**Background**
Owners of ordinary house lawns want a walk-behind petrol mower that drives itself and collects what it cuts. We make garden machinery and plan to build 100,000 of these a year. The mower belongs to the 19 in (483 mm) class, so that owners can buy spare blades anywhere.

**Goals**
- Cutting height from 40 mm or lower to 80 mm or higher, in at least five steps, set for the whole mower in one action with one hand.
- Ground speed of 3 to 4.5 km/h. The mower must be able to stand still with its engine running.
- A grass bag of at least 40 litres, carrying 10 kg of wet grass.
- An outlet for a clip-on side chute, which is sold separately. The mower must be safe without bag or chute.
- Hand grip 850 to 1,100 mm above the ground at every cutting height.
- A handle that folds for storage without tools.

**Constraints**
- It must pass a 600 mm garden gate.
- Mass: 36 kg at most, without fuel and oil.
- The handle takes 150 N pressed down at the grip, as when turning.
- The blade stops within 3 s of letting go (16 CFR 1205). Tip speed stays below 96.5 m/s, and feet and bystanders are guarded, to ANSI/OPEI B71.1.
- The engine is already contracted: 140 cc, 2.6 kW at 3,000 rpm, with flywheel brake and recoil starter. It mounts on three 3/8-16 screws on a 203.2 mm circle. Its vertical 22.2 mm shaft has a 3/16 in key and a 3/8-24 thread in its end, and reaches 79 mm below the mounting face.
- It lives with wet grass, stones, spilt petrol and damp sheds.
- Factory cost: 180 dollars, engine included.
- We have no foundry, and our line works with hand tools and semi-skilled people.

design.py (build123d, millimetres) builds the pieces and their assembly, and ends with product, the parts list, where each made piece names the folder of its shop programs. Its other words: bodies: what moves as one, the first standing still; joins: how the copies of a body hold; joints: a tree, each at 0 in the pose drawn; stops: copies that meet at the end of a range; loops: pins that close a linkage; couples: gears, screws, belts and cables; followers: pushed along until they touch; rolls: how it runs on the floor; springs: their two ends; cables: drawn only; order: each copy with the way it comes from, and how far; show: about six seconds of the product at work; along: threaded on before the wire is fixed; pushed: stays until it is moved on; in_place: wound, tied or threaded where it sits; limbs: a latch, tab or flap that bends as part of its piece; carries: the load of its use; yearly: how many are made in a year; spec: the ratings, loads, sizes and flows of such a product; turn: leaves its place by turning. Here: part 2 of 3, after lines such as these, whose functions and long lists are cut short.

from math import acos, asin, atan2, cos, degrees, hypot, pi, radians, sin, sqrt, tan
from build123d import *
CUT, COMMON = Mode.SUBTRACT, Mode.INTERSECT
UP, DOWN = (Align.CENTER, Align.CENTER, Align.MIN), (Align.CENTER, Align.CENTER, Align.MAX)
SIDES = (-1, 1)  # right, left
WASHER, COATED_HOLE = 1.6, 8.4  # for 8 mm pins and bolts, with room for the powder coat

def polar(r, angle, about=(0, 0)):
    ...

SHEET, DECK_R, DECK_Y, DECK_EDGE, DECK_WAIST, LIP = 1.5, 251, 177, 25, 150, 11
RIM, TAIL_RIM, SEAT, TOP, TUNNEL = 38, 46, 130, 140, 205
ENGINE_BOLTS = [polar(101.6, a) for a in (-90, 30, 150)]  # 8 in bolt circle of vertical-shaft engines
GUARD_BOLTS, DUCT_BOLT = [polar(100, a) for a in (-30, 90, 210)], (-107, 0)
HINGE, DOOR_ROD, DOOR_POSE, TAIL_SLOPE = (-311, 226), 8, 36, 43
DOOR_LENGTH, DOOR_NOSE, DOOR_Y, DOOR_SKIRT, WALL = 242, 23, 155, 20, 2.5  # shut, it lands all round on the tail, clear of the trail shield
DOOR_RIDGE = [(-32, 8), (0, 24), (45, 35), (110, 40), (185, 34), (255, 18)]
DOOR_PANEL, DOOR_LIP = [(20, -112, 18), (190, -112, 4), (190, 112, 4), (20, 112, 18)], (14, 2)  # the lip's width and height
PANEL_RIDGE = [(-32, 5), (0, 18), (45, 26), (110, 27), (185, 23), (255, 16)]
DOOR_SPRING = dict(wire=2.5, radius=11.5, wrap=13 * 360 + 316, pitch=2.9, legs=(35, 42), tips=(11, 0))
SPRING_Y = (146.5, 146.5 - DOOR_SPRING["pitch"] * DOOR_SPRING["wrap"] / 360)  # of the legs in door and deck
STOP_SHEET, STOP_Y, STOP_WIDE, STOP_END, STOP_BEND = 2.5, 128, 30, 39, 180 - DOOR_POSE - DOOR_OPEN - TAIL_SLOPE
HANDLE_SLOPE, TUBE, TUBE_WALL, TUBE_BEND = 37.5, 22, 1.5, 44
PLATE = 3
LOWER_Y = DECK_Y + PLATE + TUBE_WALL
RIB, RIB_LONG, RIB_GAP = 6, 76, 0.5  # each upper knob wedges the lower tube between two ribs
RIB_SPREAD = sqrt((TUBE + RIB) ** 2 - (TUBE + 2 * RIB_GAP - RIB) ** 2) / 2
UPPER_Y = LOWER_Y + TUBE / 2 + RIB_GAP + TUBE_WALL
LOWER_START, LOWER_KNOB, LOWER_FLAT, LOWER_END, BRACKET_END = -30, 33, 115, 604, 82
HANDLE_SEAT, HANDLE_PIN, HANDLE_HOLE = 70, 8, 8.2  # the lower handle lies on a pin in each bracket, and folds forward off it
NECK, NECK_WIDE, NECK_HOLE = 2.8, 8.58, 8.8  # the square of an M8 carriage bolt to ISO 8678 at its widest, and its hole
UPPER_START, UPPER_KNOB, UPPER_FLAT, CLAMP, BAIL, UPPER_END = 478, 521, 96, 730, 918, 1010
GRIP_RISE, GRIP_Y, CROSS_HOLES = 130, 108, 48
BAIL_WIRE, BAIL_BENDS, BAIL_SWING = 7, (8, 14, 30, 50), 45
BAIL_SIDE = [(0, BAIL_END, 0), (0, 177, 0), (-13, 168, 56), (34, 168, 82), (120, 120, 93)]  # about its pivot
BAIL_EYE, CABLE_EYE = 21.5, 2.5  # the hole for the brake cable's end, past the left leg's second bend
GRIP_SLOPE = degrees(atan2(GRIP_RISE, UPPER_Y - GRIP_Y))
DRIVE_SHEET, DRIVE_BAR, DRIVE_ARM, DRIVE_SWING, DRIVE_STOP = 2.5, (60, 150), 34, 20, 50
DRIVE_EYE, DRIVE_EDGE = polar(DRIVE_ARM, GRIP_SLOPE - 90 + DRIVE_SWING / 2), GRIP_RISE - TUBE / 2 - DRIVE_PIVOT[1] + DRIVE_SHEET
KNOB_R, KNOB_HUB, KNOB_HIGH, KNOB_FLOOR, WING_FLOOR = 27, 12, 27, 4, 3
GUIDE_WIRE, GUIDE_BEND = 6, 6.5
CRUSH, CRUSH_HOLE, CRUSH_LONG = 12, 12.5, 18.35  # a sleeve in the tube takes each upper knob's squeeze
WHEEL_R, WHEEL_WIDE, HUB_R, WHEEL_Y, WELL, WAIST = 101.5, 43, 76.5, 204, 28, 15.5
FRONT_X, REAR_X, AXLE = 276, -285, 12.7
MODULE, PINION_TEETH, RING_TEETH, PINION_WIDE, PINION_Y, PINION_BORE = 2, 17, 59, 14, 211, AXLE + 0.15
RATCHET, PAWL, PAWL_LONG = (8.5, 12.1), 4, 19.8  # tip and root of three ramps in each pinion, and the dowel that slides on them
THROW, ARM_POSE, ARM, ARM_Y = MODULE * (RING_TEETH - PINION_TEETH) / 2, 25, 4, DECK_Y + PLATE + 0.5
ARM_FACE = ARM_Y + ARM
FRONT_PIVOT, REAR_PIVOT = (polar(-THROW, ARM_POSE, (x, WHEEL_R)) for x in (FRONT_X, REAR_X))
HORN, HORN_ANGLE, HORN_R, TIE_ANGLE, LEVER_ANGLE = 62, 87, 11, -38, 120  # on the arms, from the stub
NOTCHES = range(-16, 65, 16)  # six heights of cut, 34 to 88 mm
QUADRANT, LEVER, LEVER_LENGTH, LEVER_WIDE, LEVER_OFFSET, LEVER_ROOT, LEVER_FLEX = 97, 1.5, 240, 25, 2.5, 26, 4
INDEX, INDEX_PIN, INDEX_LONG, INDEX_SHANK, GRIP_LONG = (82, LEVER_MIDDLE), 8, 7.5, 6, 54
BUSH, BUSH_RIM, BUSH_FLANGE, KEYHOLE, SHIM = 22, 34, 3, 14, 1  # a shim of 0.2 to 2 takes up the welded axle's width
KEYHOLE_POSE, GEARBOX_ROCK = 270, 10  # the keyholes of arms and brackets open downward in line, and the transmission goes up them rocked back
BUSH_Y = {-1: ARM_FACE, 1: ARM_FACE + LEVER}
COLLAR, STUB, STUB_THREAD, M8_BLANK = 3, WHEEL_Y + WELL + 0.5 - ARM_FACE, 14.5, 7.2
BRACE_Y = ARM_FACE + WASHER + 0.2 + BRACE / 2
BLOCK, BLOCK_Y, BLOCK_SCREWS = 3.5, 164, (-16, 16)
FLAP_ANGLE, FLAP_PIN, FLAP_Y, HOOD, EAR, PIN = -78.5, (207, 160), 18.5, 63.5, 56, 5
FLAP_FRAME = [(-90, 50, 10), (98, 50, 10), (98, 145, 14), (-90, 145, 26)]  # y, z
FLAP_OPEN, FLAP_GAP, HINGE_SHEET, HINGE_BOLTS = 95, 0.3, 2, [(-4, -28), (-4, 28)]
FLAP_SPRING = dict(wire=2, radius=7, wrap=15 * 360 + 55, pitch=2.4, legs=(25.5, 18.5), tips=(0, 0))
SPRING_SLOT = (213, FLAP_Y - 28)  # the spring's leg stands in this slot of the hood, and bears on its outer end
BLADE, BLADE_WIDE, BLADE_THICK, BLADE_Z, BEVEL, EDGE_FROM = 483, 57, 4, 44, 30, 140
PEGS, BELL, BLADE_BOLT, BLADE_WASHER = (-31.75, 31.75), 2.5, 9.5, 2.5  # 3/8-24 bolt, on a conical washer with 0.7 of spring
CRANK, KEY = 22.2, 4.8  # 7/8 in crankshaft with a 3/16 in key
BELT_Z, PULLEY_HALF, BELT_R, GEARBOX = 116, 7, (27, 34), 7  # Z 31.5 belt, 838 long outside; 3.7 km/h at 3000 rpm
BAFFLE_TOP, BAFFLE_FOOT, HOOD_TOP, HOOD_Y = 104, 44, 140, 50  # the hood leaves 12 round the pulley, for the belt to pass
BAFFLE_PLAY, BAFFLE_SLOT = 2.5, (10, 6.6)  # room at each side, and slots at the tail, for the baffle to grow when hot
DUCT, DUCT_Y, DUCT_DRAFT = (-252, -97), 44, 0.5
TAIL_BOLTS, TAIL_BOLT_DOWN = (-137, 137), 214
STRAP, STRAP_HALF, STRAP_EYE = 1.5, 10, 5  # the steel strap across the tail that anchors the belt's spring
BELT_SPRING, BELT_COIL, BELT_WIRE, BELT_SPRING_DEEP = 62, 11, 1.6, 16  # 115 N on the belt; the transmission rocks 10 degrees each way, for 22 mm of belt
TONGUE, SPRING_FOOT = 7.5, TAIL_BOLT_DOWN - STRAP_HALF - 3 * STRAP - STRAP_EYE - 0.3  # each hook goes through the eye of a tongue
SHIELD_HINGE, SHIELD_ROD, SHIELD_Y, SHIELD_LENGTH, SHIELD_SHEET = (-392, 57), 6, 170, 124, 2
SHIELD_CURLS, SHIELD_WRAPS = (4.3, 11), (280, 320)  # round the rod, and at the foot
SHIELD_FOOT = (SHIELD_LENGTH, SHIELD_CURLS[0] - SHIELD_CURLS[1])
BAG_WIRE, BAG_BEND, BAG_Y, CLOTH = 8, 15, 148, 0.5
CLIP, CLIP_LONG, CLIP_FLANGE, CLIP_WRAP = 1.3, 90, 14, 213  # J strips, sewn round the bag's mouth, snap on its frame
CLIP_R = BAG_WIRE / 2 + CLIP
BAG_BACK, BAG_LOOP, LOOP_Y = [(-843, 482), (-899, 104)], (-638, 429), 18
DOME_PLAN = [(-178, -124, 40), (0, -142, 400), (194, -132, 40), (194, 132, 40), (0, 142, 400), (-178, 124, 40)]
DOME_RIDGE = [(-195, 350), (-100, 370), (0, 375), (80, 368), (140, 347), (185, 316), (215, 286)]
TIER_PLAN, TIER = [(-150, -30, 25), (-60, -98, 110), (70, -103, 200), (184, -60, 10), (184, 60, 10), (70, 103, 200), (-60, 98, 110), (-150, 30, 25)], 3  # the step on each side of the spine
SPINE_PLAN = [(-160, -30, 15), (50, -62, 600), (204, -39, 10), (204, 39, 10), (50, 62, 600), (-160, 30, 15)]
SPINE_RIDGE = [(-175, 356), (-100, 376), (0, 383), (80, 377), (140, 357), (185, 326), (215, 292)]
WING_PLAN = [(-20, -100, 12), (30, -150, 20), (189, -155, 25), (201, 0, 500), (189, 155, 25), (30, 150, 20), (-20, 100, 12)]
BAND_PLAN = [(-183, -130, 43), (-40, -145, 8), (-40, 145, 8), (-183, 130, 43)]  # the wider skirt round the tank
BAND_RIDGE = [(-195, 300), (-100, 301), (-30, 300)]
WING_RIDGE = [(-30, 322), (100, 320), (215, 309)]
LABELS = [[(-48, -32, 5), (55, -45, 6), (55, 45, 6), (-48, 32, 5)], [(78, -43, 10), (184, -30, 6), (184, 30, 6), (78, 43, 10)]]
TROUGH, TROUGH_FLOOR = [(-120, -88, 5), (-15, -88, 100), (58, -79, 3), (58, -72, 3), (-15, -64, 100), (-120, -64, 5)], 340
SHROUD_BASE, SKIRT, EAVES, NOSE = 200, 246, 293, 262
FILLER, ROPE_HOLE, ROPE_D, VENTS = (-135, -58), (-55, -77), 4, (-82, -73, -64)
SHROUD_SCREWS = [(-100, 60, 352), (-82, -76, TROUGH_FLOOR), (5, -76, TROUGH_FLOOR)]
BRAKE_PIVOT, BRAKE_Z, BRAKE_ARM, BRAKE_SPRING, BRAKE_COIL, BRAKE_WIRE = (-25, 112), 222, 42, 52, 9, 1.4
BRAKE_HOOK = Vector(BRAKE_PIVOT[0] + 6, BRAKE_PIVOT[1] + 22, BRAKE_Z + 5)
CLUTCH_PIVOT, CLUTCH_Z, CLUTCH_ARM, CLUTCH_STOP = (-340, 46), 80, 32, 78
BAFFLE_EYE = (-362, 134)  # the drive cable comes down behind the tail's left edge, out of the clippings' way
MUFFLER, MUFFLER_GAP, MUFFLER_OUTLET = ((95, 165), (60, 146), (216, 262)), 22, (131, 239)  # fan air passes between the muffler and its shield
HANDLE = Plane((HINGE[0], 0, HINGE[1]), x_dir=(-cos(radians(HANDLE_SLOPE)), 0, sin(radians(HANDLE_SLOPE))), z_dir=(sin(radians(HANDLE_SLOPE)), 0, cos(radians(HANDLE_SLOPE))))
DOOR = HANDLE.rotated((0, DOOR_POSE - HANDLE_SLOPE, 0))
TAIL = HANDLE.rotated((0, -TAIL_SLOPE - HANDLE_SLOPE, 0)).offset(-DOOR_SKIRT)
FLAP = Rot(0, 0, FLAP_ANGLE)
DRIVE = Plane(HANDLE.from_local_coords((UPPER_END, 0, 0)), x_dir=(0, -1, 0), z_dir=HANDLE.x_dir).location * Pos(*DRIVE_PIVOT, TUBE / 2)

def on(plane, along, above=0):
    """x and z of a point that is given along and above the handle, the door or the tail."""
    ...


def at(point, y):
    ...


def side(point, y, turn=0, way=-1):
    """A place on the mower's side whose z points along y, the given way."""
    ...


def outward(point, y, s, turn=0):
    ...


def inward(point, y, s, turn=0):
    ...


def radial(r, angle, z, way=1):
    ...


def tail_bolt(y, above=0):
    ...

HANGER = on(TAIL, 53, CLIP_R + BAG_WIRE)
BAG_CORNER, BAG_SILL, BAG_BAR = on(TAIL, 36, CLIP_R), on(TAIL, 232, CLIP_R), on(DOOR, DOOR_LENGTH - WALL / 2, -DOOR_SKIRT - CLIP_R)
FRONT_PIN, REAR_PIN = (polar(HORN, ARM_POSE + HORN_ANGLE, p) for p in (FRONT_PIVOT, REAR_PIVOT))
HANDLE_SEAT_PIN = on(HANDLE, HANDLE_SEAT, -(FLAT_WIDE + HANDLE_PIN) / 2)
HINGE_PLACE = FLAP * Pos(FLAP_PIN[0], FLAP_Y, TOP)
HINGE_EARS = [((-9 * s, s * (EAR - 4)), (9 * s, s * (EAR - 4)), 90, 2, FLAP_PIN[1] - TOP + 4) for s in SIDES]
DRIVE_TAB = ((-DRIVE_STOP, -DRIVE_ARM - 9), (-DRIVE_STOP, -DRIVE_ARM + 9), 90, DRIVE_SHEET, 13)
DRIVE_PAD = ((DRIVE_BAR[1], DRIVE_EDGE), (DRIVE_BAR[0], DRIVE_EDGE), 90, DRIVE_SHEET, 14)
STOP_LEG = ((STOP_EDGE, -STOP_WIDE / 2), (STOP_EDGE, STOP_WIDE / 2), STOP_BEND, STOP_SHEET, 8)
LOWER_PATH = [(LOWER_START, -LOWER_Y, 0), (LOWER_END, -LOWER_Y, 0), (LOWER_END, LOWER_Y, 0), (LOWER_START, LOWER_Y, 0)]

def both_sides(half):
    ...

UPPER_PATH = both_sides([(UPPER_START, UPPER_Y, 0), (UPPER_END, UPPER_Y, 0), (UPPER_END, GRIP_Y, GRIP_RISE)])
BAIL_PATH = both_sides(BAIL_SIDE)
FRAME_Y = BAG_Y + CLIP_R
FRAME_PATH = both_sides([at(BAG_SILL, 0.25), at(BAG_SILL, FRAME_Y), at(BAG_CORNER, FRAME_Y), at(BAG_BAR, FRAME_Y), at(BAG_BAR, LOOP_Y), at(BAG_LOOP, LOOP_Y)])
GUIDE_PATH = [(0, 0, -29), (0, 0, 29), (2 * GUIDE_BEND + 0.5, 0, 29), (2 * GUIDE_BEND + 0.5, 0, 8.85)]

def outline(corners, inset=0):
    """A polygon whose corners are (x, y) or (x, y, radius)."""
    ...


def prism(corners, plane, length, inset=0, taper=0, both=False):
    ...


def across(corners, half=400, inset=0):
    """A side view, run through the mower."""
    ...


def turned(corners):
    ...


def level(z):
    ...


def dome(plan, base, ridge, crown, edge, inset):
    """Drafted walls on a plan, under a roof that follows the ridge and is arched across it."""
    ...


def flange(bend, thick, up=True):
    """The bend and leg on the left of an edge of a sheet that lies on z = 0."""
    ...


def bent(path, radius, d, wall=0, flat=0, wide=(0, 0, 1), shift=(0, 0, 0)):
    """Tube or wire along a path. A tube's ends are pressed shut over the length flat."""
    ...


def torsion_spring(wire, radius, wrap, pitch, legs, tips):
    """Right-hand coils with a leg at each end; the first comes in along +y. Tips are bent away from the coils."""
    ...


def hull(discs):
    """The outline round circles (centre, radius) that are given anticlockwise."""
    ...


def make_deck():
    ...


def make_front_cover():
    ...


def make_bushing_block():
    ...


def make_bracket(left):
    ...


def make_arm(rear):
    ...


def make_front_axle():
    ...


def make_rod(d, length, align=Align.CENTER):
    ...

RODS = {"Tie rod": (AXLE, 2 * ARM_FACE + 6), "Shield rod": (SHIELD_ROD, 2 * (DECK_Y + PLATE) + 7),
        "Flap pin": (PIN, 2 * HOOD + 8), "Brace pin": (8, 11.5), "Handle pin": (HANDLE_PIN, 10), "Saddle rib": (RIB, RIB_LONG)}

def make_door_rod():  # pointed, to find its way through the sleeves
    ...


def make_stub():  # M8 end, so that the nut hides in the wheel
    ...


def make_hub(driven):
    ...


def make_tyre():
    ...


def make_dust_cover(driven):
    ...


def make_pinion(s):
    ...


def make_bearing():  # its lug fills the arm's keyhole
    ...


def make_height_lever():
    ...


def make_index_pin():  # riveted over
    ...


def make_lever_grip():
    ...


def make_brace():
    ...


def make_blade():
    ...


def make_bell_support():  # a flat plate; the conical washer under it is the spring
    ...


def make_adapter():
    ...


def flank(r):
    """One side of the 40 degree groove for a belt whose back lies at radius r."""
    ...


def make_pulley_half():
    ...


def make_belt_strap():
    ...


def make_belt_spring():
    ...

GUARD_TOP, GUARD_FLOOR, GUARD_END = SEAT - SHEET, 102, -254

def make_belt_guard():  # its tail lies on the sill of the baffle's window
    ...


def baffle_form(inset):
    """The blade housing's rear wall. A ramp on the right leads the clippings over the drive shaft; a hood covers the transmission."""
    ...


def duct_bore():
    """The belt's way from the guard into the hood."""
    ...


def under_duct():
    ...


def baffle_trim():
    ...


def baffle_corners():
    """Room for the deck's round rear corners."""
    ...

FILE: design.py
def make_rear_baffle():
    with BuildPart() as duct:  # it is bolted up to the engine's seat
        add(prism([(-DUCT_Y - 0.5, BAFFLE_TOP), (DUCT_Y + 0.5, BAFFLE_TOP), (DUCT_Y, GUARD_TOP, 4), (-DUCT_Y, GUARD_TOP, 4)], Plane.YZ.offset(DUCT[0]), DUCT[1] - DUCT[0]))
        add(under_duct(), mode=CUT)
    with BuildPart() as gussets:  # they brace the wall on both sides of the belt's window
        for y in (-HOOD_Y - 7, HOOD_Y + 7):
            add(prism([(-266, y - 0.75), (-240, y - 0.75), (-240, y + 0.75), (-266, y + 0.75)], level(RIM), BAFFLE_TOP - RIM, taper=-0.55))
        add(baffle_form(WALL / 2), mode=COMMON)
    with BuildPart() as part:
        add(baffle_form(0))
        add(duct.part)
        add(baffle_form(WALL), mode=CUT)
        add(gussets.part)
        for room in (duct_bore(), baffle_trim(), baffle_corners()):
            add(room, mode=CUT)
        with Locations((*DUCT_BOLT, GUARD_TOP)):
            Cylinder(3.3, 16, mode=CUT)
        x, z = on(TAIL, TAIL_BOLT_DOWN, -SHEET - WALL / 2)
        with BuildSketch(level(z)), Locations([(x, y) for y in TAIL_BOLTS]):
            SlotOverall(*BAFFLE_SLOT, rotation=90)
        extrude(amount=8, both=True, mode=CUT)
        with Locations((*BAFFLE_EYE, BAFFLE_TOP)):
            Cylinder(4, 8, mode=CUT)
    return part.part


# Doors and shield
def door_form(inset):
    base, end, neck = -DOOR_SKIRT - 2, DOOR_LENGTH - DOOR_LIP[1], DOOR_LENGTH - DOOR_LIP[0]
    plan = [(-DOOR_NOSE - 0.5, -DOOR_Y, 12), (end, -DOOR_Y, 10), (end, DOOR_Y, 10), (-DOOR_NOSE - 0.5, DOOR_Y, 12)]
    with BuildPart() as panel:
        add(prism(DOOR_PANEL, level(15), 30, 3 - inset, -30))
        add(dome(plan, base, PANEL_RIDGE, 4000, 5, inset), mode=CUT)
    with BuildPart() as lip:
        add(dome(plan, base, DOOR_RIDGE, 4000, 5, inset - DOOR_LIP[1]))
        add(prism([(neck, -200), (300, -200), (300, 200), (neck, 200)], level(base), 70, inset, 1.2), mode=COMMON)
    with BuildPart() as part:
        add(dome(plan, base, DOOR_RIDGE, 4000, 5, inset))
        add(lip.part)
        add(panel.part, mode=CUT)
    return part.part


def door_trim():
    return across([(-90, 0), (-20, 0), (-10, -13, 15), (10, -DOOR_SKIRT, 15), (320, -DOOR_SKIRT), (320, -80), (-90, -80)], 250)


DOOR_EYES = [(DOOR_ROD + 0.4, (0, 0)), (DOOR_SPRING["wire"] + 0.4, (DOOR_SPRING["legs"][0], -DOOR_SPRING["radius"]))]


def make_rear_door():
    with BuildPart() as part:
        add(door_form(0))
        add(door_form(WALL), mode=CUT)
        add(door_trim(), mode=CUT)
        for d, eye in DOOR_EYES:
            with Locations(side(eye, 0)):
                Cylinder(d / 2, 400, mode=CUT)
    return part.part


def stop_outline():
    return outline([STOP_LEG[0], (STOP_END, -STOP_WIDE / 2, 3), (STOP_END, STOP_WIDE / 2, 3), STOP_LEG[1]])


def make_door_stop():  # the nose of the open door lands flat on its leg
    with BuildPart() as part:
        extrude(stop_outline(), STOP_SHEET, dir=(0, 0, 1))
        add(flange(STOP_LEG, STOP_SHEET))
    return part.part


def make_door_spring(left_hand):
    spring = torsion_spring(**DOOR_SPRING)
    return spring.mirror(Plane.XY) if left_hand else spring


def drum(grow):
    """The blade housing's wall and shoulder, grown outward."""
    return turned([(0, 20), (DECK_R + grow, 20), (DECK_R + grow, TOP + grow, DECK_EDGE + grow), (0, TOP + grow)]).rotate(Axis.Z, 180)


def flap_form(inset):
    back = Plane.YZ.offset(180)
    with BuildPart() as panel:
        add(prism([(-47, 62, 5), (80, 62, 5), (80, 118, 2), (-47, 118, 2)], Plane.YZ.offset(230), 40, -inset, -3))
        add(drum(5.5 - inset), mode=CUT)
    with BuildPart() as hood:
        add(prism([(FLAP_Y - HOOD, 119), (FLAP_Y + HOOD, 119), (FLAP_Y + HOOD, 200), (FLAP_Y - HOOD, 200)], back, 90, inset, 0.7))
        add(across([(170, 100), (300, 100), (300, 160), (236, 166, 15), (222, 174, 15), (170, 182)], inset=inset), mode=COMMON)
        add(turned([(0, 100), (DECK_R + 10 - inset, 100), (DECK_R + 7.5 - inset, 190), (0, 190)]).rotate(Axis.Z, 180), mode=COMMON)
    with BuildPart() as part:
        add(prism(FLAP_FRAME, back, 90, inset - 1.5, 2))
        add(drum(9 - inset), mode=COMMON)
        add(panel.part, mode=CUT)
        add(hood.part)
    return part.part


def flap_trim():
    with BuildPart() as part:
        add(drum(FLAP_GAP))
        add(across([(100, 0), (214, 0), (214, 146), (199, 151), (190, 174), (190, 230), (100, 230)], 160))
    return part.part


def flap_slots():
    with BuildPart() as part:
        with BuildSketch(level(168)), Locations((197, FLAP_Y - 38), (197, FLAP_Y + 38), SPRING_SLOT):
            SlotOverall(9, 3.5)
        extrude(amount=60)
    return part.part


def make_side_flap():
    with BuildPart() as part:
        add(flap_form(0))
        add(flap_form(WALL), mode=CUT)
        add(flap_trim(), mode=CUT)
        with Locations(side(FLAP_PIN, FLAP_Y)):
            Cylinder(PIN / 2 + 0.15, 2 * HOOD + 4, mode=CUT)
        add(flap_slots(), mode=CUT)
    return part.part


def hinge_outline():
    with BuildSketch() as sketch:
        add(outline([(-28, 12 - EAR, 4), (-9, 12 - EAR, 2), (-9, 4 - EAR), (9, 4 - EAR), (9, EAR - 4), (-9, EAR - 4), (-9, EAR - 12, 2), (-28, EAR - 12, 4)]))
        with Locations(HINGE_BOLTS):
            Circle(3.3, mode=CUT)
    return sketch.sketch


def make_flap_hinge():
    with BuildPart() as part:
        extrude(hinge_outline(), HINGE_SHEET, dir=(0, 0, 1))
        for ear in HINGE_EARS:
            add(flange(ear, HINGE_SHEET))
        with Locations(side((0, FLAP_PIN[1] - TOP), 0)):
            Cylinder(PIN / 2 + 0.1, 3 * EAR, mode=CUT)
    return part.part


def make_flap_spring():
    return torsion_spring(**FLAP_SPRING)


def make_trail_shield():
    with BuildPart() as part:
        with BuildLine() as line:
            Line((0, SHIELD_CURLS[0]), (SHIELD_LENGTH, SHIELD_CURLS[0]))
            CenterArc((0, 0), SHIELD_CURLS[0], 90, SHIELD_WRAPS[0])
            CenterArc(SHIELD_FOOT, SHIELD_CURLS[1], 90, -SHIELD_WRAPS[1])
        with BuildSketch(Plane(line.wire() @ 0, x_dir=(0, 0, 1), z_dir=line.wire() % 0)):
            Rectangle(2 * SHIELD_Y, SHIELD_SHEET)
        sweep(path=line.wire())
    return part.part


# Grass bag
def heading(a, b):
    return degrees(atan2(b[1] - a[1], b[0] - a[0]))


def beside(a, b, gap):
    """Where a line from b touches the circle of radius gap round a, on its left."""
    return polar(gap, heading(a, b) + degrees(acos(gap / hypot(b[0] - a[0], b[1] - a[1]))), a)


BAG_FOLD, HEM = 6, CLIP_R + CLOTH / 2
BAG_LINE = [beside(BAG_BAR, BAG_BACK[0], HEM), *BAG_BACK, beside(BAG_SILL, BAG_BACK[1], HEM)]
BAG_RISE, BAG_RIM = heading(*BAG_LINE[:2]), heading(BAG_CORNER, BAG_BAR)
CLIPS = [  # on the top bar, the sill, and the top and front wires of each side
    *[side(BAG_BAR, s * (LOOP_Y + FRAME_Y) / 2, BAG_RISE) for s in SIDES],
    *[side(BAG_SILL, k * (CLIP_LONG + 2), heading(BAG_LINE[3], BAG_LINE[2])) for k in (*SIDES, 0)],
    *[Plane(at(point, s * FRAME_Y), x_dir=at(polar(1, way), 0), z_dir=at(polar(s, way - 90), 0)).location
      for s in SIDES for point, way in ((polar(75, BAG_RIM, BAG_CORNER), BAG_RIM + 90), (polar(175, BAG_RIM, BAG_CORNER), BAG_RIM + 90), (on(TAIL, 138, CLIP_R), 90 + TAIL_SLOPE))]]


def make_bag_wrap():
    """Top, back and bottom in one panel."""
    with BuildPart() as part:
        with BuildLine(Plane.XZ) as line:
            FilletPolyline(*BAG_LINE, radius=BAG_FOLD)
        with BuildSketch(Plane(line.wire() @ 0, x_dir=(0, 1, 0), z_dir=line.wire() % 0)):
            Rectangle(2 * (BAG_Y - CLOTH), CLOTH)
        sweep(path=line.wire())
    return part.part

def clip_profile():
    """A hook round the wire, and the flange along +x that the cloth is sewn to."""
    r, end = BAG_WIRE / 2, 90 + CLIP_WRAP
    with BuildSketch() as sketch:
        with BuildLine():
            Polyline((0, r), (CLIP_FLANGE, r), (CLIP_FLANGE, CLIP_R), (0, CLIP_R))
            for radius in (r, CLIP_R):
                CenterArc((0, 0), radius, 90, CLIP_WRAP)
            TangentArc(polar(r, end), polar(CLIP_R, end), tangent=polar(1, end + 90))
        make_face()
    return sketch.sketch


def make_bag_clip():
    with BuildPart() as part:
        extrude(clip_profile(), CLIP_LONG / 2, both=True)
    return part.part

def bag_side_outline():
    with BuildSketch() as sketch:
        add(outline([BAG_LINE[0], (*BAG_BACK[0], BAG_FOLD), (*BAG_BACK[1], BAG_FOLD), BAG_LINE[-1], on(TAIL, 226, 2), on(TAIL, 62, 2), on(TAIL, 62, 22), on(TAIL, 36, 22)], -CLOTH / 2))
        with Locations(BAG_BAR, BAG_SILL):
            Circle(BAG_BEND, mode=CUT)
    return sketch.sketch


def make_bag_side():
    with BuildPart() as part:
        extrude(bag_side_outline(), CLOTH, dir=(0, 0, 1))
    return part.part


def make_bag_frame():
    return bent(FRAME_PATH, BAG_BEND, BAG_WIRE)


STAY_Y, STAY_TOP = BAG_Y - 5, polar(8.2, -60, BAG_BACK[0])
STAY_FOOT = polar(BAG_WIRE / 2, heading(BAG_SILL, STAY_TOP), BAG_SILL)
STAY_PATH = both_sides([at(STAY_FOOT, STAY_Y), at(STAY_TOP, STAY_Y)])
HANGER_END, HANGER_HEAD = DECK_Y + PLATE + 3, (12, 2)


def make_bag_stay():  # it props the bag's back from the sill
    return bent(STAY_PATH, BAG_BEND, BAG_WIRE)


def make_hanger_rod():  # its heads keep it from sliding out of the hooks
    with BuildPart() as part:
        Cylinder(BAG_WIRE / 2, 2 * HANGER_END)
        with Locations([(0, 0, s * (HANGER_END - HANGER_HEAD[1] / 2)) for s in SIDES]):
            Cylinder(HANGER_HEAD[0] / 2, HANGER_HEAD[1])
    return part.part


# Handle
def make_lower_handle():
    with BuildPart() as part:
        add(bent(LOWER_PATH, TUBE_BEND, TUBE, TUBE_WALL, LOWER_FLAT))
        for s, d in LOWER_HOLES:
            with Locations(side((s, 0), 0)):
                Cylinder(d / 2, 500, mode=CUT)
        with Locations([Pos(LOWER_END, s * CROSS_HOLES) * Rot(0, -90, 0) for s in SIDES]):
            Cylinder(3.5, TUBE, align=UP, mode=CUT)
        with Locations(side((UPPER_KNOB, 0), 0)):
            Cylinder(CRUSH_HOLE / 2, 2 * LOWER_Y, mode=CUT)
    return part.part


LOWER_HOLES = [(s, COATED_HOLE) for s in (0, LOWER_KNOB, UPPER_KNOB)]
UPPER_HOLES = [(UPPER_KNOB, 8.3), (CLAMP, 6.3)]


def make_upper_handle():
    with BuildPart() as part:
        add(bent(UPPER_PATH, TUBE_BEND, TUBE, TUBE_WALL, UPPER_FLAT))
        for s, d in UPPER_HOLES:
            with Locations(side((s, 0), 0)):
                Cylinder(d / 2, 500, mode=CUT)
        with Locations(side((BAIL, 0), 0)):
            Cylinder(BAIL_WIRE / 2 + 0.2, 2 * UPPER_Y, mode=CUT)
    return part.part


def bail_eye():
    knee, next_knee = (Vector(p) for p in BAIL_SIDE[2:4])
    return knee + (next_knee - knee).normalized() * BAIL_EYE


def make_bail():
    with BuildPart() as part:
        add(bent(BAIL_PATH, BAIL_BENDS + BAIL_BENDS[::-1], BAIL_WIRE))
        with Locations(Pos(bail_eye()) * Rot(90, 0, 0)):
            Cylinder(CABLE_EYE / 2, 2 * BAIL_WIRE, mode=CUT)
    return part.part


def drive_bracket_outline():
    low = DRIVE_TAB[0][1]
    with BuildSketch() as sketch:
        add(outline([(-DRIVE_STOP, low), (-DRIVE_STOP + 14, low, 8), (16, -16, 8), (16, 13, 8), (-DRIVE_STOP, 7, 4)]))
        Circle(HANDLE_PIN / 2 + 0.05, mode=CUT)
    return sketch.sketch


DRIVE_SEAT = (-DRIVE_STOP - 2 * DRIVE_SHEET, -DRIVE_ARM, 11.5)


def make_drive_bracket():  # the cable's sheath bears on its tab
    with BuildPart() as part:
        extrude(drive_bracket_outline(), DRIVE_SHEET, dir=(0, 0, 1))
        add(flange(DRIVE_TAB, DRIVE_SHEET))
        with Locations(Pos(DRIVE_SEAT) * Rot(0, 90, 0)):
            Cylinder(CABLE_EYE / 2, 3 * DRIVE_SHEET, mode=CUT)
    return part.part


def drive_lever_outline():
    top = DRIVE_EDGE + 14
    with BuildSketch() as sketch:
        add(outline([(-13, -10, 10), (41, -25, 7), (DRIVE_BAR[0] - 10, DRIVE_EDGE, 6), DRIVE_PAD[0], (DRIVE_BAR[1], top, 8), (32, top, 30), (-13, 12, 12)]))
        Circle(COATED_HOLE / 2, mode=CUT)
        with Locations(DRIVE_EYE):
            Circle(CABLE_EYE / 2, mode=CUT)
    return sketch.sketch


def make_drive_lever():  # the fingers lift its pad until this lies under the grip
    with BuildPart() as part:
        extrude(drive_lever_outline(), DRIVE_SHEET, dir=(0, 0, 1))
        add(flange(DRIVE_PAD, DRIVE_SHEET, False))
    return part.part


def star(inset):
    with BuildSketch() as sketch:
        Circle(KNOB_R - inset)
        with PolarLocations(KNOB_R + 9, 5):
            Circle(14 + inset, mode=CUT)
        fillet(sketch.vertices(), 5.5 - inset)
    return sketch.sketch


def make_star_knob():
    with BuildPart() as part:
        for inset, mode in ((0, Mode.ADD), (WALL, CUT)):
            for z, draft in ((KNOB_HUB + inset, 0.35), (KNOB_HIGH, 0)):
                with BuildSketch(level(z)):
                    add(star(inset + draft))
            loft(ruled=True, mode=mode)
        add(turned([(0, 0), (9.7, 0), (10, KNOB_HUB), (10, KNOB_HUB + WALL), (9.6, KNOB_HIGH - 2), (0, KNOB_HIGH - 2)]))
        add(turned([(0, 0), (4.25, 0), (4.2, KNOB_FLOOR), (5.8, KNOB_FLOOR), (6, KNOB_HIGH), (0, KNOB_HIGH)]), mode=CUT)
        add(Pos(0, 0, KNOB_FLOOR) * make_nut(8, False), mode=CUT)  # moulded in
    return part.part


def make_wing_knob():
    with BuildPart() as part:
        add(turned([(3.2, 0), (8.3, 0), (8, 13), (4.5, 13), (4.3, WING_FLOOR), (3.2, WING_FLOOR)]))
        with BuildSketch():
            SlotOverall(34, 4)
            Circle(7, mode=CUT)
        extrude(amount=16, taper=1.5)
        add(Pos(0, 0, WING_FLOOR) * make_nut(6, False), mode=CUT)  # moulded in
    return part.part


def make_rope_guide():
    return bent(GUIDE_PATH, GUIDE_BEND, GUIDE_WIRE)


CABLE, CABLE_WIRE, CABLE_SEAT, CLAMP_HIGH, CLAMP_SHOULDER = 5, 1.5, (8.5, 10.3), 15, 12


def clamp_seats():
    """The drive cable passes through. The brake cable's sheath ends at a shoulder, and only its wire goes on."""
    with BuildPart() as part:
        with Locations(Rot(90, 0, 0)):
            Cylinder(TUBE / 2, 120)
        for s, d, end in ((-1, CABLE, 60), (1, CABLE, CLAMP_SHOULDER), (1, CABLE_EYE, 60)):
            with BuildSketch(Plane.XZ.offset(60)):
                add(hull([((s * CABLE_SEAT[0], 0), d / 2 + 0.3), ((s * CABLE_SEAT[0], CABLE_SEAT[1]), d / 2)]))
            extrude(amount=-60 - end)
    return part.part


def make_cable_clamp():
    """z points from the tube toward the bolt's head, y along the tube."""
    with BuildPart() as part:
        add(prism([(-14.5, -23, 2), (14.5, -23, 2), (14.5, 23, 2), (-14.5, 23, 2)], Plane.XY, CLAMP_HIGH, taper=1.5))
        fillet(part.edges().group_by(Axis.Z)[-1], 1.5)
        add(clamp_seats(), mode=CUT)
        Hole(3.3, 40)
    return part.part


# Engine shroud
def spine(inset):
    return dome(SPINE_PLAN, SHROUD_BASE + 2, SPINE_RIDGE, 320, 5, inset)


def shroud_form(inset):
    with BuildPart() as fields:
        for label in LABELS:
            add(prism(label, level(300), 100, -inset))
        add(spine(inset + 1.5), mode=CUT)
    with BuildPart() as part:
        add(dome(DOME_PLAN, SHROUD_BASE, DOME_RIDGE, 230, 22, inset))
        add(dome(WING_PLAN, SHROUD_BASE + 4, WING_RIDGE, 1000, 8, inset))
        add(dome(BAND_PLAN, SHROUD_BASE + 6, BAND_RIDGE, 4000, 5, inset))
        add(dome(TIER_PLAN, SHROUD_BASE + 8, [(x, z + TIER) for x, z in DOME_RIDGE], 230, 4, inset))
        add(spine(inset))
        add(fields.part, mode=CUT)
        add(prism(TROUGH, level(TROUGH_FLOOR - inset), 50, -inset, -6), mode=CUT)
        add(prism([(-70, -170), (26, -170), (10, -107, 8), (-54, -107, 8)], level(SHROUD_BASE - 5), 190, -inset, -1.2), mode=CUT)  # for the dipstick
        for place, r in (((*FILLER, 345), 40), (SHROUD_SCREWS[0], 7)):
            with Locations(Pos(place) * Pos(0, 0, -inset)):
                Cone(r + inset, r + inset + 5, 45, align=UP, mode=CUT)
    return part.part


def shroud_trim():
    with BuildPart() as part:
        add(across([(-260, 150), (290, 150), (290, EAVES), (-58, EAVES, 10), (-84, SKIRT, 10), (-260, SKIRT)], 240))
        add(prism([(-36, NOSE, 5), (36, NOSE, 5), (39, 320), (-39, 320)], Plane.YZ.offset(186), 120), mode=CUT)
    return part.part


def make_shroud():
    with BuildPart() as part:
        add(shroud_form(0))
        add(shroud_form(WALL), mode=CUT)
        add(shroud_trim(), mode=CUT)
        with BuildSketch(level(330)):
            with Locations([(x, 0) for x in VENTS]):
                SlotOverall(54, 4.5, rotation=90)
            for place, r in ((FILLER, 30), (ROPE_HOLE, 7), *[(p[:2], 2.7) for p in SHROUD_SCREWS]):
                with Locations(place):
                    Circle(r)
        extrude(amount=70, mode=CUT)
    return part.part


# The engine: one bought unit, drawn from outside
def block(x, y, z, r):
    """A box between two values on each axis, with all edges rounded."""
    with BuildPart() as part:
        with Locations((x[0], y[0], z[0])):
            Box(x[1] - x[0], y[1] - y[0], z[1] - z[0], align=Align.MIN)
        fillet(part.edges(), r)
    return part.part


DIPSTICK = Plane((-4, -113, 188), z_dir=(-0.24, -0.14, 1))
CRANK_SHOULDER, CRANK_END = BELT_Z + PULLEY_HALF, BLADE_Z + BLADE_THICK + 3


def make_engine():
    x, y = BRAKE_PIVOT
    with BuildPart() as part:
        add(turned([(14.05, SEAT - 4), (24, SEAT - 4), (24, SEAT), (86, SEAT), (90, 146), (108, 146, 3), (108, 160, 3), (94, 160), (90, 262), (99, 262), (99, 325, 12),
                    (52, 325), (50, 350, 6), (0, 350), (0, 170), (14.05, 170)]))
        with Locations([(*p, SEAT) for p in ENGINE_BOLTS]):
            Cylinder(12.5, 26, align=UP)
            Cylinder(BLADE_BOLT / 2, 26, align=UP, mode=CUT)
        with Locations((*ROPE_HOLE, TROUGH_FLOOR + 6)):  # the rope's eyelet
            Cylinder(5.5, 40, align=DOWN)
            Cylinder(ROPE_D / 2 + 0.5, 24, align=DOWN, mode=CUT)
        add(block((60, 182), (-38, 38), (190, 280), 6))
        for fin in range(100, 180, 11):
            add(block((fin, fin + 4), (-50, 50), (180, 288), 1.5))
        add(block((178, 192), (-44, 44), (194, 260), 4))
        add(block((186, 209), (-34, 34), (201, 258), 9))
        for s in SIDES:
            add(block((120, 160), (min(s * 30, s * 60), max(s * 30, s * 60)), (220, 260), 2))  # the ports
            with Locations([Pos(192, s * 39, z) * Rot(0, 90, 0) for z in (203, 253)]):
                add(hex_head(8, 4))
        with Locations([(*polar(101, a), 160) for a in range(0, 360, 60)]):  # the sump's bolts
            add(hex_head(10, 6))
        with Locations(radial(88, -112, 139)):  # the drain plug
            Cylinder(7, 18, align=UP)
        with Locations(radial(106, -112, 139)):
            add(hex_head(12, 6))
        with Locations(side((197, 250), 42, way=1)):
            Cylinder(4.5, 42, align=UP)  # the plug's lead
        add(block((178, 200), (38, 54), (238, 260), 3))
        with Locations(DIPSTICK):
            Cylinder(15, 34, align=DOWN)
        add(block((-28, -8), (-124, -100), (150, 183), 5))
        for px, py, z in SHROUD_SCREWS:
            add(Pos(0, 0, 296) * Solid.extrude(hull([((px, py), 6.5), ((px / 2, py / 2), 7)]).face(), (0, 0, 12)))
            with Locations((px, py, z - WALL)):
                Cylinder(6.5, z - 300, align=DOWN)
                Cylinder(2.5, 14, align=DOWN, mode=CUT)
        add(block((-85, 48), (60, 168), (BRAKE_Z - 5, BRAKE_Z), 2))  # the brake's bracket
        with Locations((x, y, BRAKE_Z)):
            Cylinder(4, 3.2, align=UP)
        with Locations((x, y, BRAKE_Z + 3.2)):
            Cylinder(7, 3, align=UP)
        for corner in ((x + 6, y + BRAKE_ARM - 6), (x + 5 + BRAKE_SPRING, y + 16), (-84, y + BRAKE_ARM - 6)):
            with Locations((*corner, BRAKE_Z - 1)):
                Box(5, 12, 13, align=Align.MIN)
        with Locations(Pos(-84, y + BRAKE_ARM, BRAKE_Z + 5) * Rot(0, 90, 0)):  # the cable's sheath bears on this lug
            Cylinder(CABLE_EYE / 2, 12, mode=CUT)
        with Locations(Pos(BRAKE_HOOK) * Rot(0, 90, 0)):  # the spring's eye
            Cylinder(BRAKE_COIL / 2 + 0.1, BRAKE_SPRING + 1, align=UP, mode=CUT)
    return part.part


def make_crankshaft():
    with BuildPart() as part:
        add(turned([(BLADE_BOLT / 2, CRANK_END), (CRANK / 2, CRANK_END), (CRANK / 2, CRANK_SHOULDER), (14, CRANK_SHOULDER), (14, 169.9), (0, 169.9), (0, CRANK_END + 38), (BLADE_BOLT / 2, CRANK_END + 38)]))
        with Locations((CRANK / 2, 0, CRANK_SHOULDER)):
            Box(KEY, KEY, 60, align=DOWN, mode=CUT)
    return part.part


def make_key():
    with BuildPart() as part:
        Box(KEY, KEY, 60, align=DOWN)
    return part.part


def make_tank():
    with BuildPart() as part:
        add(block((-164, -66), (-108, 40), (224, 322), 20))
        with Locations((*FILLER, 300)):
            Cylinder(23, 78, align=UP)
        Cylinder(99, 800, mode=CUT)
        add(block((-92, 0), (-86, -40), (290, 340), 2), mode=CUT)
    return part.part


def make_fuel_cap():
    with BuildPart() as part:
        add(turned([(0, 0), (28, 0), (27, 22, 3), (20, 22), (19, 21), (0, 21)]))
        with PolarLocations(29, 12):
            Cylinder(2.5, 50, mode=CUT)
    return part.part


def make_dipstick():
    with BuildPart() as part:
        add(turned([(0, 0), (11, 0), (11, 70), (15, 72), (16, 79), (18, 80), (18.5, 87), (20.5, 88), (20.5, 98, 2), (0, 98)]))
        add(block((-4, 4), (-19, 19), (90, 110), 3.5).rotate(Axis.Z, -30))
    return part.part


def make_muffler():  # on the spark plug's side
    (x0, x1), (_, y), (z0, z1) = MUFFLER
    with BuildPart() as part:
        add(block(*MUFFLER, 12))
        with Locations([side((x, (z0 + z1) / 2), y, way=1) for x in (x0 + 16, x1 - 14)]):  # the shield's two spacers
            Cylinder(5, MUFFLER_GAP, align=UP)
        with Locations(side(MUFFLER_OUTLET, y, way=1)):
            Cylinder(10, MUFFLER_GAP + 3, align=UP)
            Cylinder(9, MUFFLER_GAP + 3, align=UP, mode=CUT)
    return part.part


def make_muffler_shield():
    """Aluminised sheet over the muffler's top, front and outer side, which keeps its heat off the shroud and off hands."""
    (x0, x1), (y0, y1), (z0, z1) = MUFFLER
    x, y, z = x1 + MUFFLER_GAP - 3, y1 + MUFFLER_GAP, z1 + MUFFLER_GAP
    with BuildPart() as part:
        add(block((0, x + 1), (0, y + 1), (150, z + 1), 7))
        add(block((0, x), (0, y), (150, z), 6), mode=CUT)
        add(prism([(x0 - 35, y0 + 24), (x0 - 10, y0), (250, y0), (250, 250), (x0 - 35, 250)], level(z0 - 4), 100), mode=COMMON)
        with BuildSketch(Plane.XZ.offset(-y)):
            with Locations(MUFFLER_OUTLET):
                Circle(13)
            with Locations([(x0 - 12, z0 + 6 + 10 * k) for k in range(5)]):
                SlotOverall(30, 4)
        extrude(amount=2, both=True, mode=CUT)
    return part.part


def make_air_box():
    with BuildPart() as part:
        add(prism([(42, -146, 12), (192, -146, 25), (206, -60, 12), (42, -60, 12)], level(162), 126))
        chamfer(part.edges().group_by(Axis.Z)[-1], 10)
        Cylinder(108.5, 800, mode=CUT)
    return part.part


def make_lever(arm, eye, wide):  # a lever of the engine or the transmission
    with BuildPart() as part:
        with BuildSketch():
            Circle(eye / 2 + 5)
            with Locations((arm / 2, 0)):
                SlotCenterToCenter(arm, wide)
            Circle(eye / 2 + 0.05, mode=CUT)
        extrude(amount=3)
    return part.part


def make_brake_spring():
    return make_ring(BRAKE_COIL - 2 * BRAKE_WIRE, BRAKE_COIL, BRAKE_SPRING)


def make_starter_grip():
    with BuildPart() as part:
        add(block((-33, 33), (-9, 9), (24, 48), 5))
        add(turned([(0, 0), (7, 0), (11, 30), (0, 30)]))
        Cylinder(ROPE_D / 2 + 0.1, 36, align=UP, mode=CUT)
    return part.part


# The transmission: one bought unit, with its clutch and the clutch's return spring inside
SPRING_LUG, CLUTCH_EYE = on(TAIL, SPRING_FOOT - BELT_SPRING - 8, -BELT_SPRING_DEEP), (CLUTCH_PIVOT[0] - CLUTCH_ARM, CLUTCH_PIVOT[1], CLUTCH_Z + 5)

def make_transmission():
    x, y, z = CLUTCH_EYE
    knee = polar(28, TAIL_SLOPE - 90, SPRING_LUG)
    with BuildPart() as part:
        with Locations(side(REAR_PIVOT, 0)):
            Cylinder(25, 48)
            Cylinder(15, 68)
        with Locations(at(REAR_PIVOT, 0)):
            Cylinder(19, BELT_Z - PULLEY_HALF - REAR_PIVOT[1] - 0.1, align=UP)
        with BuildSketch(Plane.XZ):  # the arm for the belt's spring
            add(hull([(knee, 5), (REAR_PIVOT, 14)]))
            add(hull([(knee, 5), (SPRING_LUG, 5)]))
        extrude(amount=5, both=True)
        with Locations(TAIL.location * Pos(SPRING_FOOT - BELT_SPRING - 0.3, 0, -BELT_SPRING_DEEP)):
            Box(10, TONGUE, STRAP)
            Cylinder(CABLE_EYE / 2, STRAP, mode=CUT)
        add(block((x - 7, CLUTCH_PIVOT[0] + 8), (10, CLUTCH_STOP + 5), (CLUTCH_Z - 4, CLUTCH_Z), 1))  # the clutch's bracket
        with Locations((*CLUTCH_PIVOT, CLUTCH_Z)):
            Cylinder(4, 3.2, align=UP)
        with Locations((*CLUTCH_PIVOT, CLUTCH_Z + 3.2)):
            Cylinder(7, 2, align=UP)
        with Locations((x, y - 7.5, CLUTCH_Z - 1), (x, CLUTCH_STOP + 1.5, CLUTCH_Z - 1)):  # the lever's stop, and the lug that the sheath bears on
            Box(11, 5, 11, align=UP)
        with Locations(side((x, z), CLUTCH_STOP)):
            Cylinder(CABLE_EYE / 2, 12, mode=CUT)
        with Locations(side(REAR_PIVOT, 0)):
            Cylinder(AXLE / 2 + 0.04, 200, mode=CUT)
        with Locations((REAR_PIVOT[0], 0, BELT_Z)):
            Cylinder(5.04, 22, align=DOWN, mode=CUT)
    return part.part


def make_input_pulley():
    groove = flank(BELT_R[1])
    return turned([(0, -21.9), (5, -21.9), (5, -PULLEY_HALF), (BELT_R[1] + 1, -PULLEY_HALF), *[(r, -z) for r, z in groove[::-1]], *groove, (BELT_R[1] + 1, PULLEY_HALF), (0, PULLEY_HALF)])


RINGS = [(s, y + 0.1) for s in SIDES for y in (BUSH_Y[s] + BUSH_FLANGE + SHIM * (s < 0), PINION_Y + PINION_WIDE)]  # outside each bearing and pinion


def make_drive_shaft():
    with BuildPart() as part:
        with Locations(side((0, 0), 0)):
            Cylinder(AXLE / 2, 2 * (PINION_Y + PINION_WIDE + 4))
        for s, y in RINGS:
            add(outward((0, 0), y, s) * make_ring(10, 20, 1.25), mode=CUT)
        for s in SIDES:
            with Locations(outward((0, 0), PINION_Y + PAWL / 2, s, ARM_POSE) * Rot(0, 90, 0)):
                Cylinder(PAWL / 2 + 0.05, 20, mode=CUT)
    return part.part


def make_belt():
    with BuildPart() as part:
        path = hull([((0, 0), BELT_R[0]), ((REAR_PIVOT[0], 0), BELT_R[1])]).face().outer_wire()
        with BuildSketch(Plane(path @ 0, x_dir=(0, 0, 1), z_dir=path % 0)):
            Trapezoid(10, 6, 70, align=(Align.CENTER, Align.MIN), rotation=180)
        sweep(path=path)
    return part.part


HEX = {6: (10, 4, 5.2, 7), 8: (13, 5.3, 6.8, 9.2), BLADE_BOLT: (14.3, 6)}  # across flats; heights of head, nut and lock nut


def hex_head(flats, high):
    with BuildPart() as part:
        with BuildSketch():
            RegularPolygon(flats / 2, 6, major_radius=False)
        extrude(amount=high)
    return part.part


def make_bolt(d, length, flange_d=0):
    with BuildPart() as part:
        if flange_d:
            Cylinder(flange_d / 2, 2, align=UP)
        add(Pos(0, 0, 2 if flange_d else 0) * hex_head(*HEX[d][:2]))
        Cylinder(d / 2, length, align=DOWN)
    return part.part


def make_nut(d, lock=True):
    flats, _, high, locked = HEX[d]
    with BuildPart() as part:
        add(hex_head(flats, high))
        if lock:
            Cylinder(0.45 * flats, locked, align=UP)
        Hole(d / 2, 30)
    return part.part


def make_screw(d, length, head, high):
    return turned([(0, -length), (d / 2, -length), (d / 2, 0), (head / 2, 0), (head / 2, high, 0.7 * high), (0, high)])


def make_carriage_bolt(length):
    with BuildPart() as part:
        add(make_screw(8, length, 18, 4))
        Box(NECK_WIDE, NECK_WIDE, NECK, align=DOWN)
    return part.part


def make_ring(bore, outside, thick):
    return turned([(bore / 2, 0), (outside / 2, 0), (outside / 2, thick), (bore / 2, thick)])


def make_push_nut(d):
    return make_ring(d - 0.1, 11.5 if d < 6 else 15.3, 1.3)


def make_e_clip():
    with BuildPart() as part:
        add(make_ring(10, 20, 1.2))
        Box(20, 8.3, 5, align=(Align.MIN, Align.CENTER, Align.CENTER), mode=CUT)
    return part.part


def make_clinch_nut():
    return turned([(3, -0.9), (4.375, -0.9), (4.375, 0), (5.5, 0), (5.5, 4), (3, 4)])


def make_grommet():
    return turned([(2.5, -4), (7, -4), (8.2, -SHEET - 0.5), (8.2, -SHEET), (7, -SHEET), (7, 0), (9, 0), (9, 2.5), (2.5, 2.5)])


WHEELS = [((x, WHEEL_R), s) for x in (FRONT_X, REAR_X) for s in SIDES]
MESH = ARM_POSE + 180
FLIP = Rot(180, 0, 0)
HUBS = ["Front hub-1", "Front hub-2", "Rear hub-1", "Rear hub-2"]
STOP_TURN = 90  # a flat of the bolt's head faces the arm
LEVER_PLACE = side(REAR_PIVOT, ARM_FACE + LEVER, ARM_POSE + LEVER_ANGLE)
KNOBS = [outward(on(HANDLE, LOWER_KNOB), LOWER_Y + TUBE_WALL, s, 20) for s in SIDES] + [inward(on(HANDLE, UPPER_KNOB), LOWER_Y - TUBE / 2, s, 50) for s in SIDES]
WING_KNOB = inward(on(HANDLE, CLAMP), UPPER_Y - TUBE / 2, -1, -HANDLE_SLOPE)
GUIDE = outward(on(HANDLE, CLAMP), UPPER_Y, -1, 45 - HANDLE_SLOPE)
CLAMP_PLACE = inward(on(HANDLE, CLAMP), UPPER_Y, 1, 90 - HANDLE_SLOPE)
ROPE_START, ROPE_EYE = Vector(*ROPE_HOLE, TROUGH_FLOOR + 8), (GUIDE * Pos(GUIDE_BEND, 0, 22.5)).position
ROPE = (ROPE_EYE - ROPE_START).normalized()
FLAP_AXIS = FLAP * side(FLAP_PIN, FLAP_Y)
FLAP_COIL_LONG = FLAP_SPRING["pitch"] * FLAP_SPRING["wrap"] / 360
FLAP_COIL = FLAP_AXIS * Pos(0, 0, FLAP_Y - SPRING_SLOT[1] - FLAP_COIL_LONG) * Rot(0, 0, 295)
FLAP_LEGS = [(FLAP_COIL * Pos(FLAP_SPRING["radius"], -FLAP_SPRING["legs"][0], 0)).position,
             (FLAP_COIL * Rot(0, 0, FLAP_SPRING["wrap"]) * Pos(FLAP_SPRING["radius"], FLAP_SPRING["legs"][1], FLAP_COIL_LONG)).position]
INNER = -SHEET - WALL  # the baffle's inside, on the tail
DUCT_ROOF = GUARD_TOP - WALL - (DUCT[1] - DUCT_BOLT[0] + 9) * tan(radians(DUCT_DRAFT))
GUARD_SEATS = [*[(*p, GUARD_TOP - WALL) for p in GUARD_BOLTS], (*DUCT_BOLT, DUCT_ROOF)]
DRIVE_BRACKET, DRIVE_LEVER = DRIVE * Rot(0, 0, GRIP_SLOPE), DRIVE * Pos(0, 0, DRIVE_SHEET + 0.2) * Rot(0, 0, -DRIVE_SWING)
BLADE_PLACE = Pos(0, 0, BLADE_Z)
SHIELD_POSE = 180 + degrees(asin((SHIELD_HINGE[1] - SHIELD_CURLS[1] - SHIELD_SHEET / 2) / hypot(*SHIELD_FOOT)) - atan2(*SHIELD_FOOT[::-1]))

if __name__ == "__main__":
    front_arm, rear_arm, stub, tyre, knob = make_arm(False), make_arm(True), make_stub(), make_tyre(), make_star_knob()
    front_hub, rear_hub, wheel_cap, dust_cover = make_hub(False), make_hub(True), make_dust_cover(False), make_dust_cover(True)
    clip, bearing, pulley_half, bushing, bag_side = make_bag_clip(), make_bearing(), make_pulley_half(), make_bushing_block(), make_bag_side()
    lock_6, lock_8, bolt_6, bolt_8 = make_nut(6), make_nut(8), make_bolt(6, 12), make_bolt(8, 16)
    washer_6, washer_8, handle_pin = make_ring(6.4, 18, WASHER), make_ring(8.4, 16, WASHER), make_rod(*RODS["Handle pin"])
    assembly = Compound(children=[
        Pos() * make_deck(),  # Deck-1
        Pos() * make_front_cover(),  # Front cover-1
        *[Pos(FRONT_PIVOT[0], s * BLOCK_Y, FRONT_PIVOT[1]) * Rot(0, 0, 90 - 90 * s) * bushing for s in SIDES],  # Bushing block
        side((0, 0), -DECK_Y) * make_bracket(False),  # Right bracket-1
        side((0, 0), DECK_Y + PLATE) * make_bracket(True),  # Left bracket-1
        Pos(at(FRONT_PIVOT, 0)) * Rot(0, -sum(NOTCHES) / len(NOTCHES), 0) * make_front_axle(),  # Front axle-1
        side(polar(THROW, ARM_POSE + TIE_ANGLE, REAR_PIVOT), 0) * make_rod(*RODS["Tie rod"]),  # Tie rod-1
        *[side(FRONT_PIVOT, y, ARM_POSE) * front_arm for y in (-ARM_Y, ARM_FACE)],  # Front arm
        *[side(REAR_PIVOT, y, ARM_POSE) * rear_arm for y in (-ARM_Y, ARM_FACE)],  # Rear arm
        *[outward(p, ARM_FACE, s) * stub for p, s in WHEELS],  # Stub
        *[outward(p, WHEEL_Y, s) * front_hub for p, s in WHEELS[:2]],  # Front hub
        *[outward(p, WHEEL_Y, s, MESH) * rear_hub for p, s in WHEELS[2:]],  # Rear hub
        *[outward(p, WHEEL_Y, s) * tyre for p, s in WHEELS],  # Tyre
        *[outward(p, ARM_FACE + COLLAR, s) * wheel_cap for p, s in WHEELS[:2]],  # Wheel cap
        *[outward(p, ARM_FACE + COLLAR, s, MESH) * dust_cover for p, s in WHEELS[2:]],  # Dust cover
        outward(REAR_PIVOT, PINION_Y, -1, MESH) * make_pinion(-1),  # Right pinion-1
        outward(REAR_PIVOT, PINION_Y, 1, MESH) * make_pinion(1),  # Left pinion-1
        *[outward(REAR_PIVOT, BUSH_Y[s], s, KEYHOLE_POSE) * bearing for s in SIDES],  # Shaft bearing
        LEVER_PLACE * make_height_lever(),  # Height lever-1
        LEVER_PLACE * Pos(*INDEX, LEVER) * make_index_pin(),  # Index pin-1
        LEVER_PLACE * make_lever_grip(),  # Lever grip-1
        Pos(at(REAR_PIN, BRACE_Y)) * make_brace(),  # Cross brace-1
        *[outward(p, ARM_Y + 1.5 + RODS["Brace pin"][1] / 2, 1) * make_rod(*RODS["Brace pin"]) for p in (FRONT_PIN, REAR_PIN)],  # Brace pin
        BLADE_PLACE * make_blade(),  # Blade-1
        BLADE_PLACE * Pos(0, 0, -BELL) * make_bell_support(),  # Bell support-1
        BLADE_PLACE * Pos(0, 0, BLADE_THICK) * make_adapter(),  # Blade adapter-1
        *[Pos(0, 0, BELT_Z) * Rot(a, 0, 0) * pulley_half for a in (0, 180)],  # Pulley half
        Pos() * make_belt_guard(),  # Belt guard-1
        tail_bolt(0, INNER) * FLIP * make_belt_strap(),  # Belt strap-1
        TAIL.location * Pos(SPRING_FOOT, 0, -BELT_SPRING_DEEP) * Rot(0, -90, 0) * make_belt_spring(),  # Belt spring-1
        Pos() * make_rear_baffle(),  # Rear baffle-1
        DOOR.location * make_rear_door(),  # Rear door-1
        *[TAIL.location * Pos(0, -s * STOP_Y) * make_door_stop() for s in SIDES],  # Door stop
        side(HINGE, 0) * make_door_rod(),  # Door rod-1
        side(HINGE, -SPRING_Y[0], -90 - DOOR_POSE) * make_door_spring(True),  # Right door spring-1
        side(HINGE, SPRING_Y[0], -90 - DOOR_POSE) * make_door_spring(False),  # Left door spring-1
        FLAP * make_side_flap(),  # Side flap-1
        HINGE_PLACE * make_flap_hinge(),  # Flap hinge-1
        FLAP_AXIS * make_rod(*RODS["Flap pin"]),  # Flap pin-1
        FLAP_COIL * make_flap_spring(),  # Flap spring-1
        side(SHIELD_HINGE, 0, SHIELD_POSE) * make_trail_shield(),  # Trail shield-1
        side(SHIELD_HINGE, 0) * make_rod(*RODS["Shield rod"]),  # Shield rod-1
        Pos() * make_bag_frame(),  # Bag frame-1
        side(HANGER, 0) * make_hanger_rod(),  # Hanger rod-1
        Pos() * make_bag_stay(),  # Bag stay-1
        Pos() * make_bag_wrap(),  # Bag wrap-1
        *[side((0, 0), y) * bag_side for y in (CLOTH - BAG_Y, BAG_Y)],  # Bag side
        *[place * clip for place in CLIPS],  # Bag clip
        HANDLE.location * make_lower_handle(),  # Lower handle-1
        HANDLE.location * make_upper_handle(),  # Upper handle-1
        *[HANDLE.location * Pos(UPPER_KNOB, -s * (UPPER_Y - TUBE_WALL - RIB / 2), k * RIB_SPREAD) * Rot(0, 90, 0) * make_rod(*RODS["Saddle rib"]) for s in SIDES for k in SIDES],  # Saddle rib
        *[place * Pos(0, 0, 0.5 + RODS["Handle pin"][1] / 2) * handle_pin for place in (*[outward(HANDLE_SEAT_PIN, DECK_Y, s) for s in SIDES], DRIVE)],  # Handle pin
        DRIVE_BRACKET * make_drive_bracket(),  # Drive bracket-1
        DRIVE_LEVER * make_drive_lever(),  # Drive lever-1
        Pos(at(on(HANDLE, BAIL), 0)) * make_bail(),  # Bail-1
        *[place * knob for place in KNOBS],  # Star knob
        WING_KNOB * make_wing_knob(),  # Wing knob-1
        GUIDE * make_rope_guide(),  # Rope guide-1
        CLAMP_PLACE * make_cable_clamp(),  # Cable clamp-1
        Pos() * make_shroud(),  # Shroud-1
        Pos() * make_engine(),  # Engine-1
        Pos() * make_crankshaft(),  # Crankshaft-1
        Pos() * make_tank(),  # Fuel tank-1
        Pos(*FILLER, 378) * make_fuel_cap(),  # Fuel cap-1
        DIPSTICK.location * make_dipstick(),  # Dipstick-1
        Pos() * make_muffler(),  # Muffler-1
        Pos() * make_muffler_shield(),  # Muffler shield-1
        Pos() * make_air_box(),  # Air box-1
        Pos(*BRAKE_PIVOT, BRAKE_Z + 0.1) * Rot(0, 0, 90) * make_lever(BRAKE_ARM, 8, 12),  # Brake lever-1
        Pos(BRAKE_HOOK) * Rot(0, 90, 0) * make_brake_spring(),  # Brake spring-1
        Plane(ROPE_EYE + ROPE * 10, x_dir=ROPE.cross(Vector(0, 1, 0)), z_dir=ROPE).location * make_starter_grip(),  # Starter grip-1
        Pos() * make_transmission(),  # Transmission-1
        Pos(REAR_PIVOT[0], 0, BELT_Z) * make_input_pulley(),  # Input pulley-1
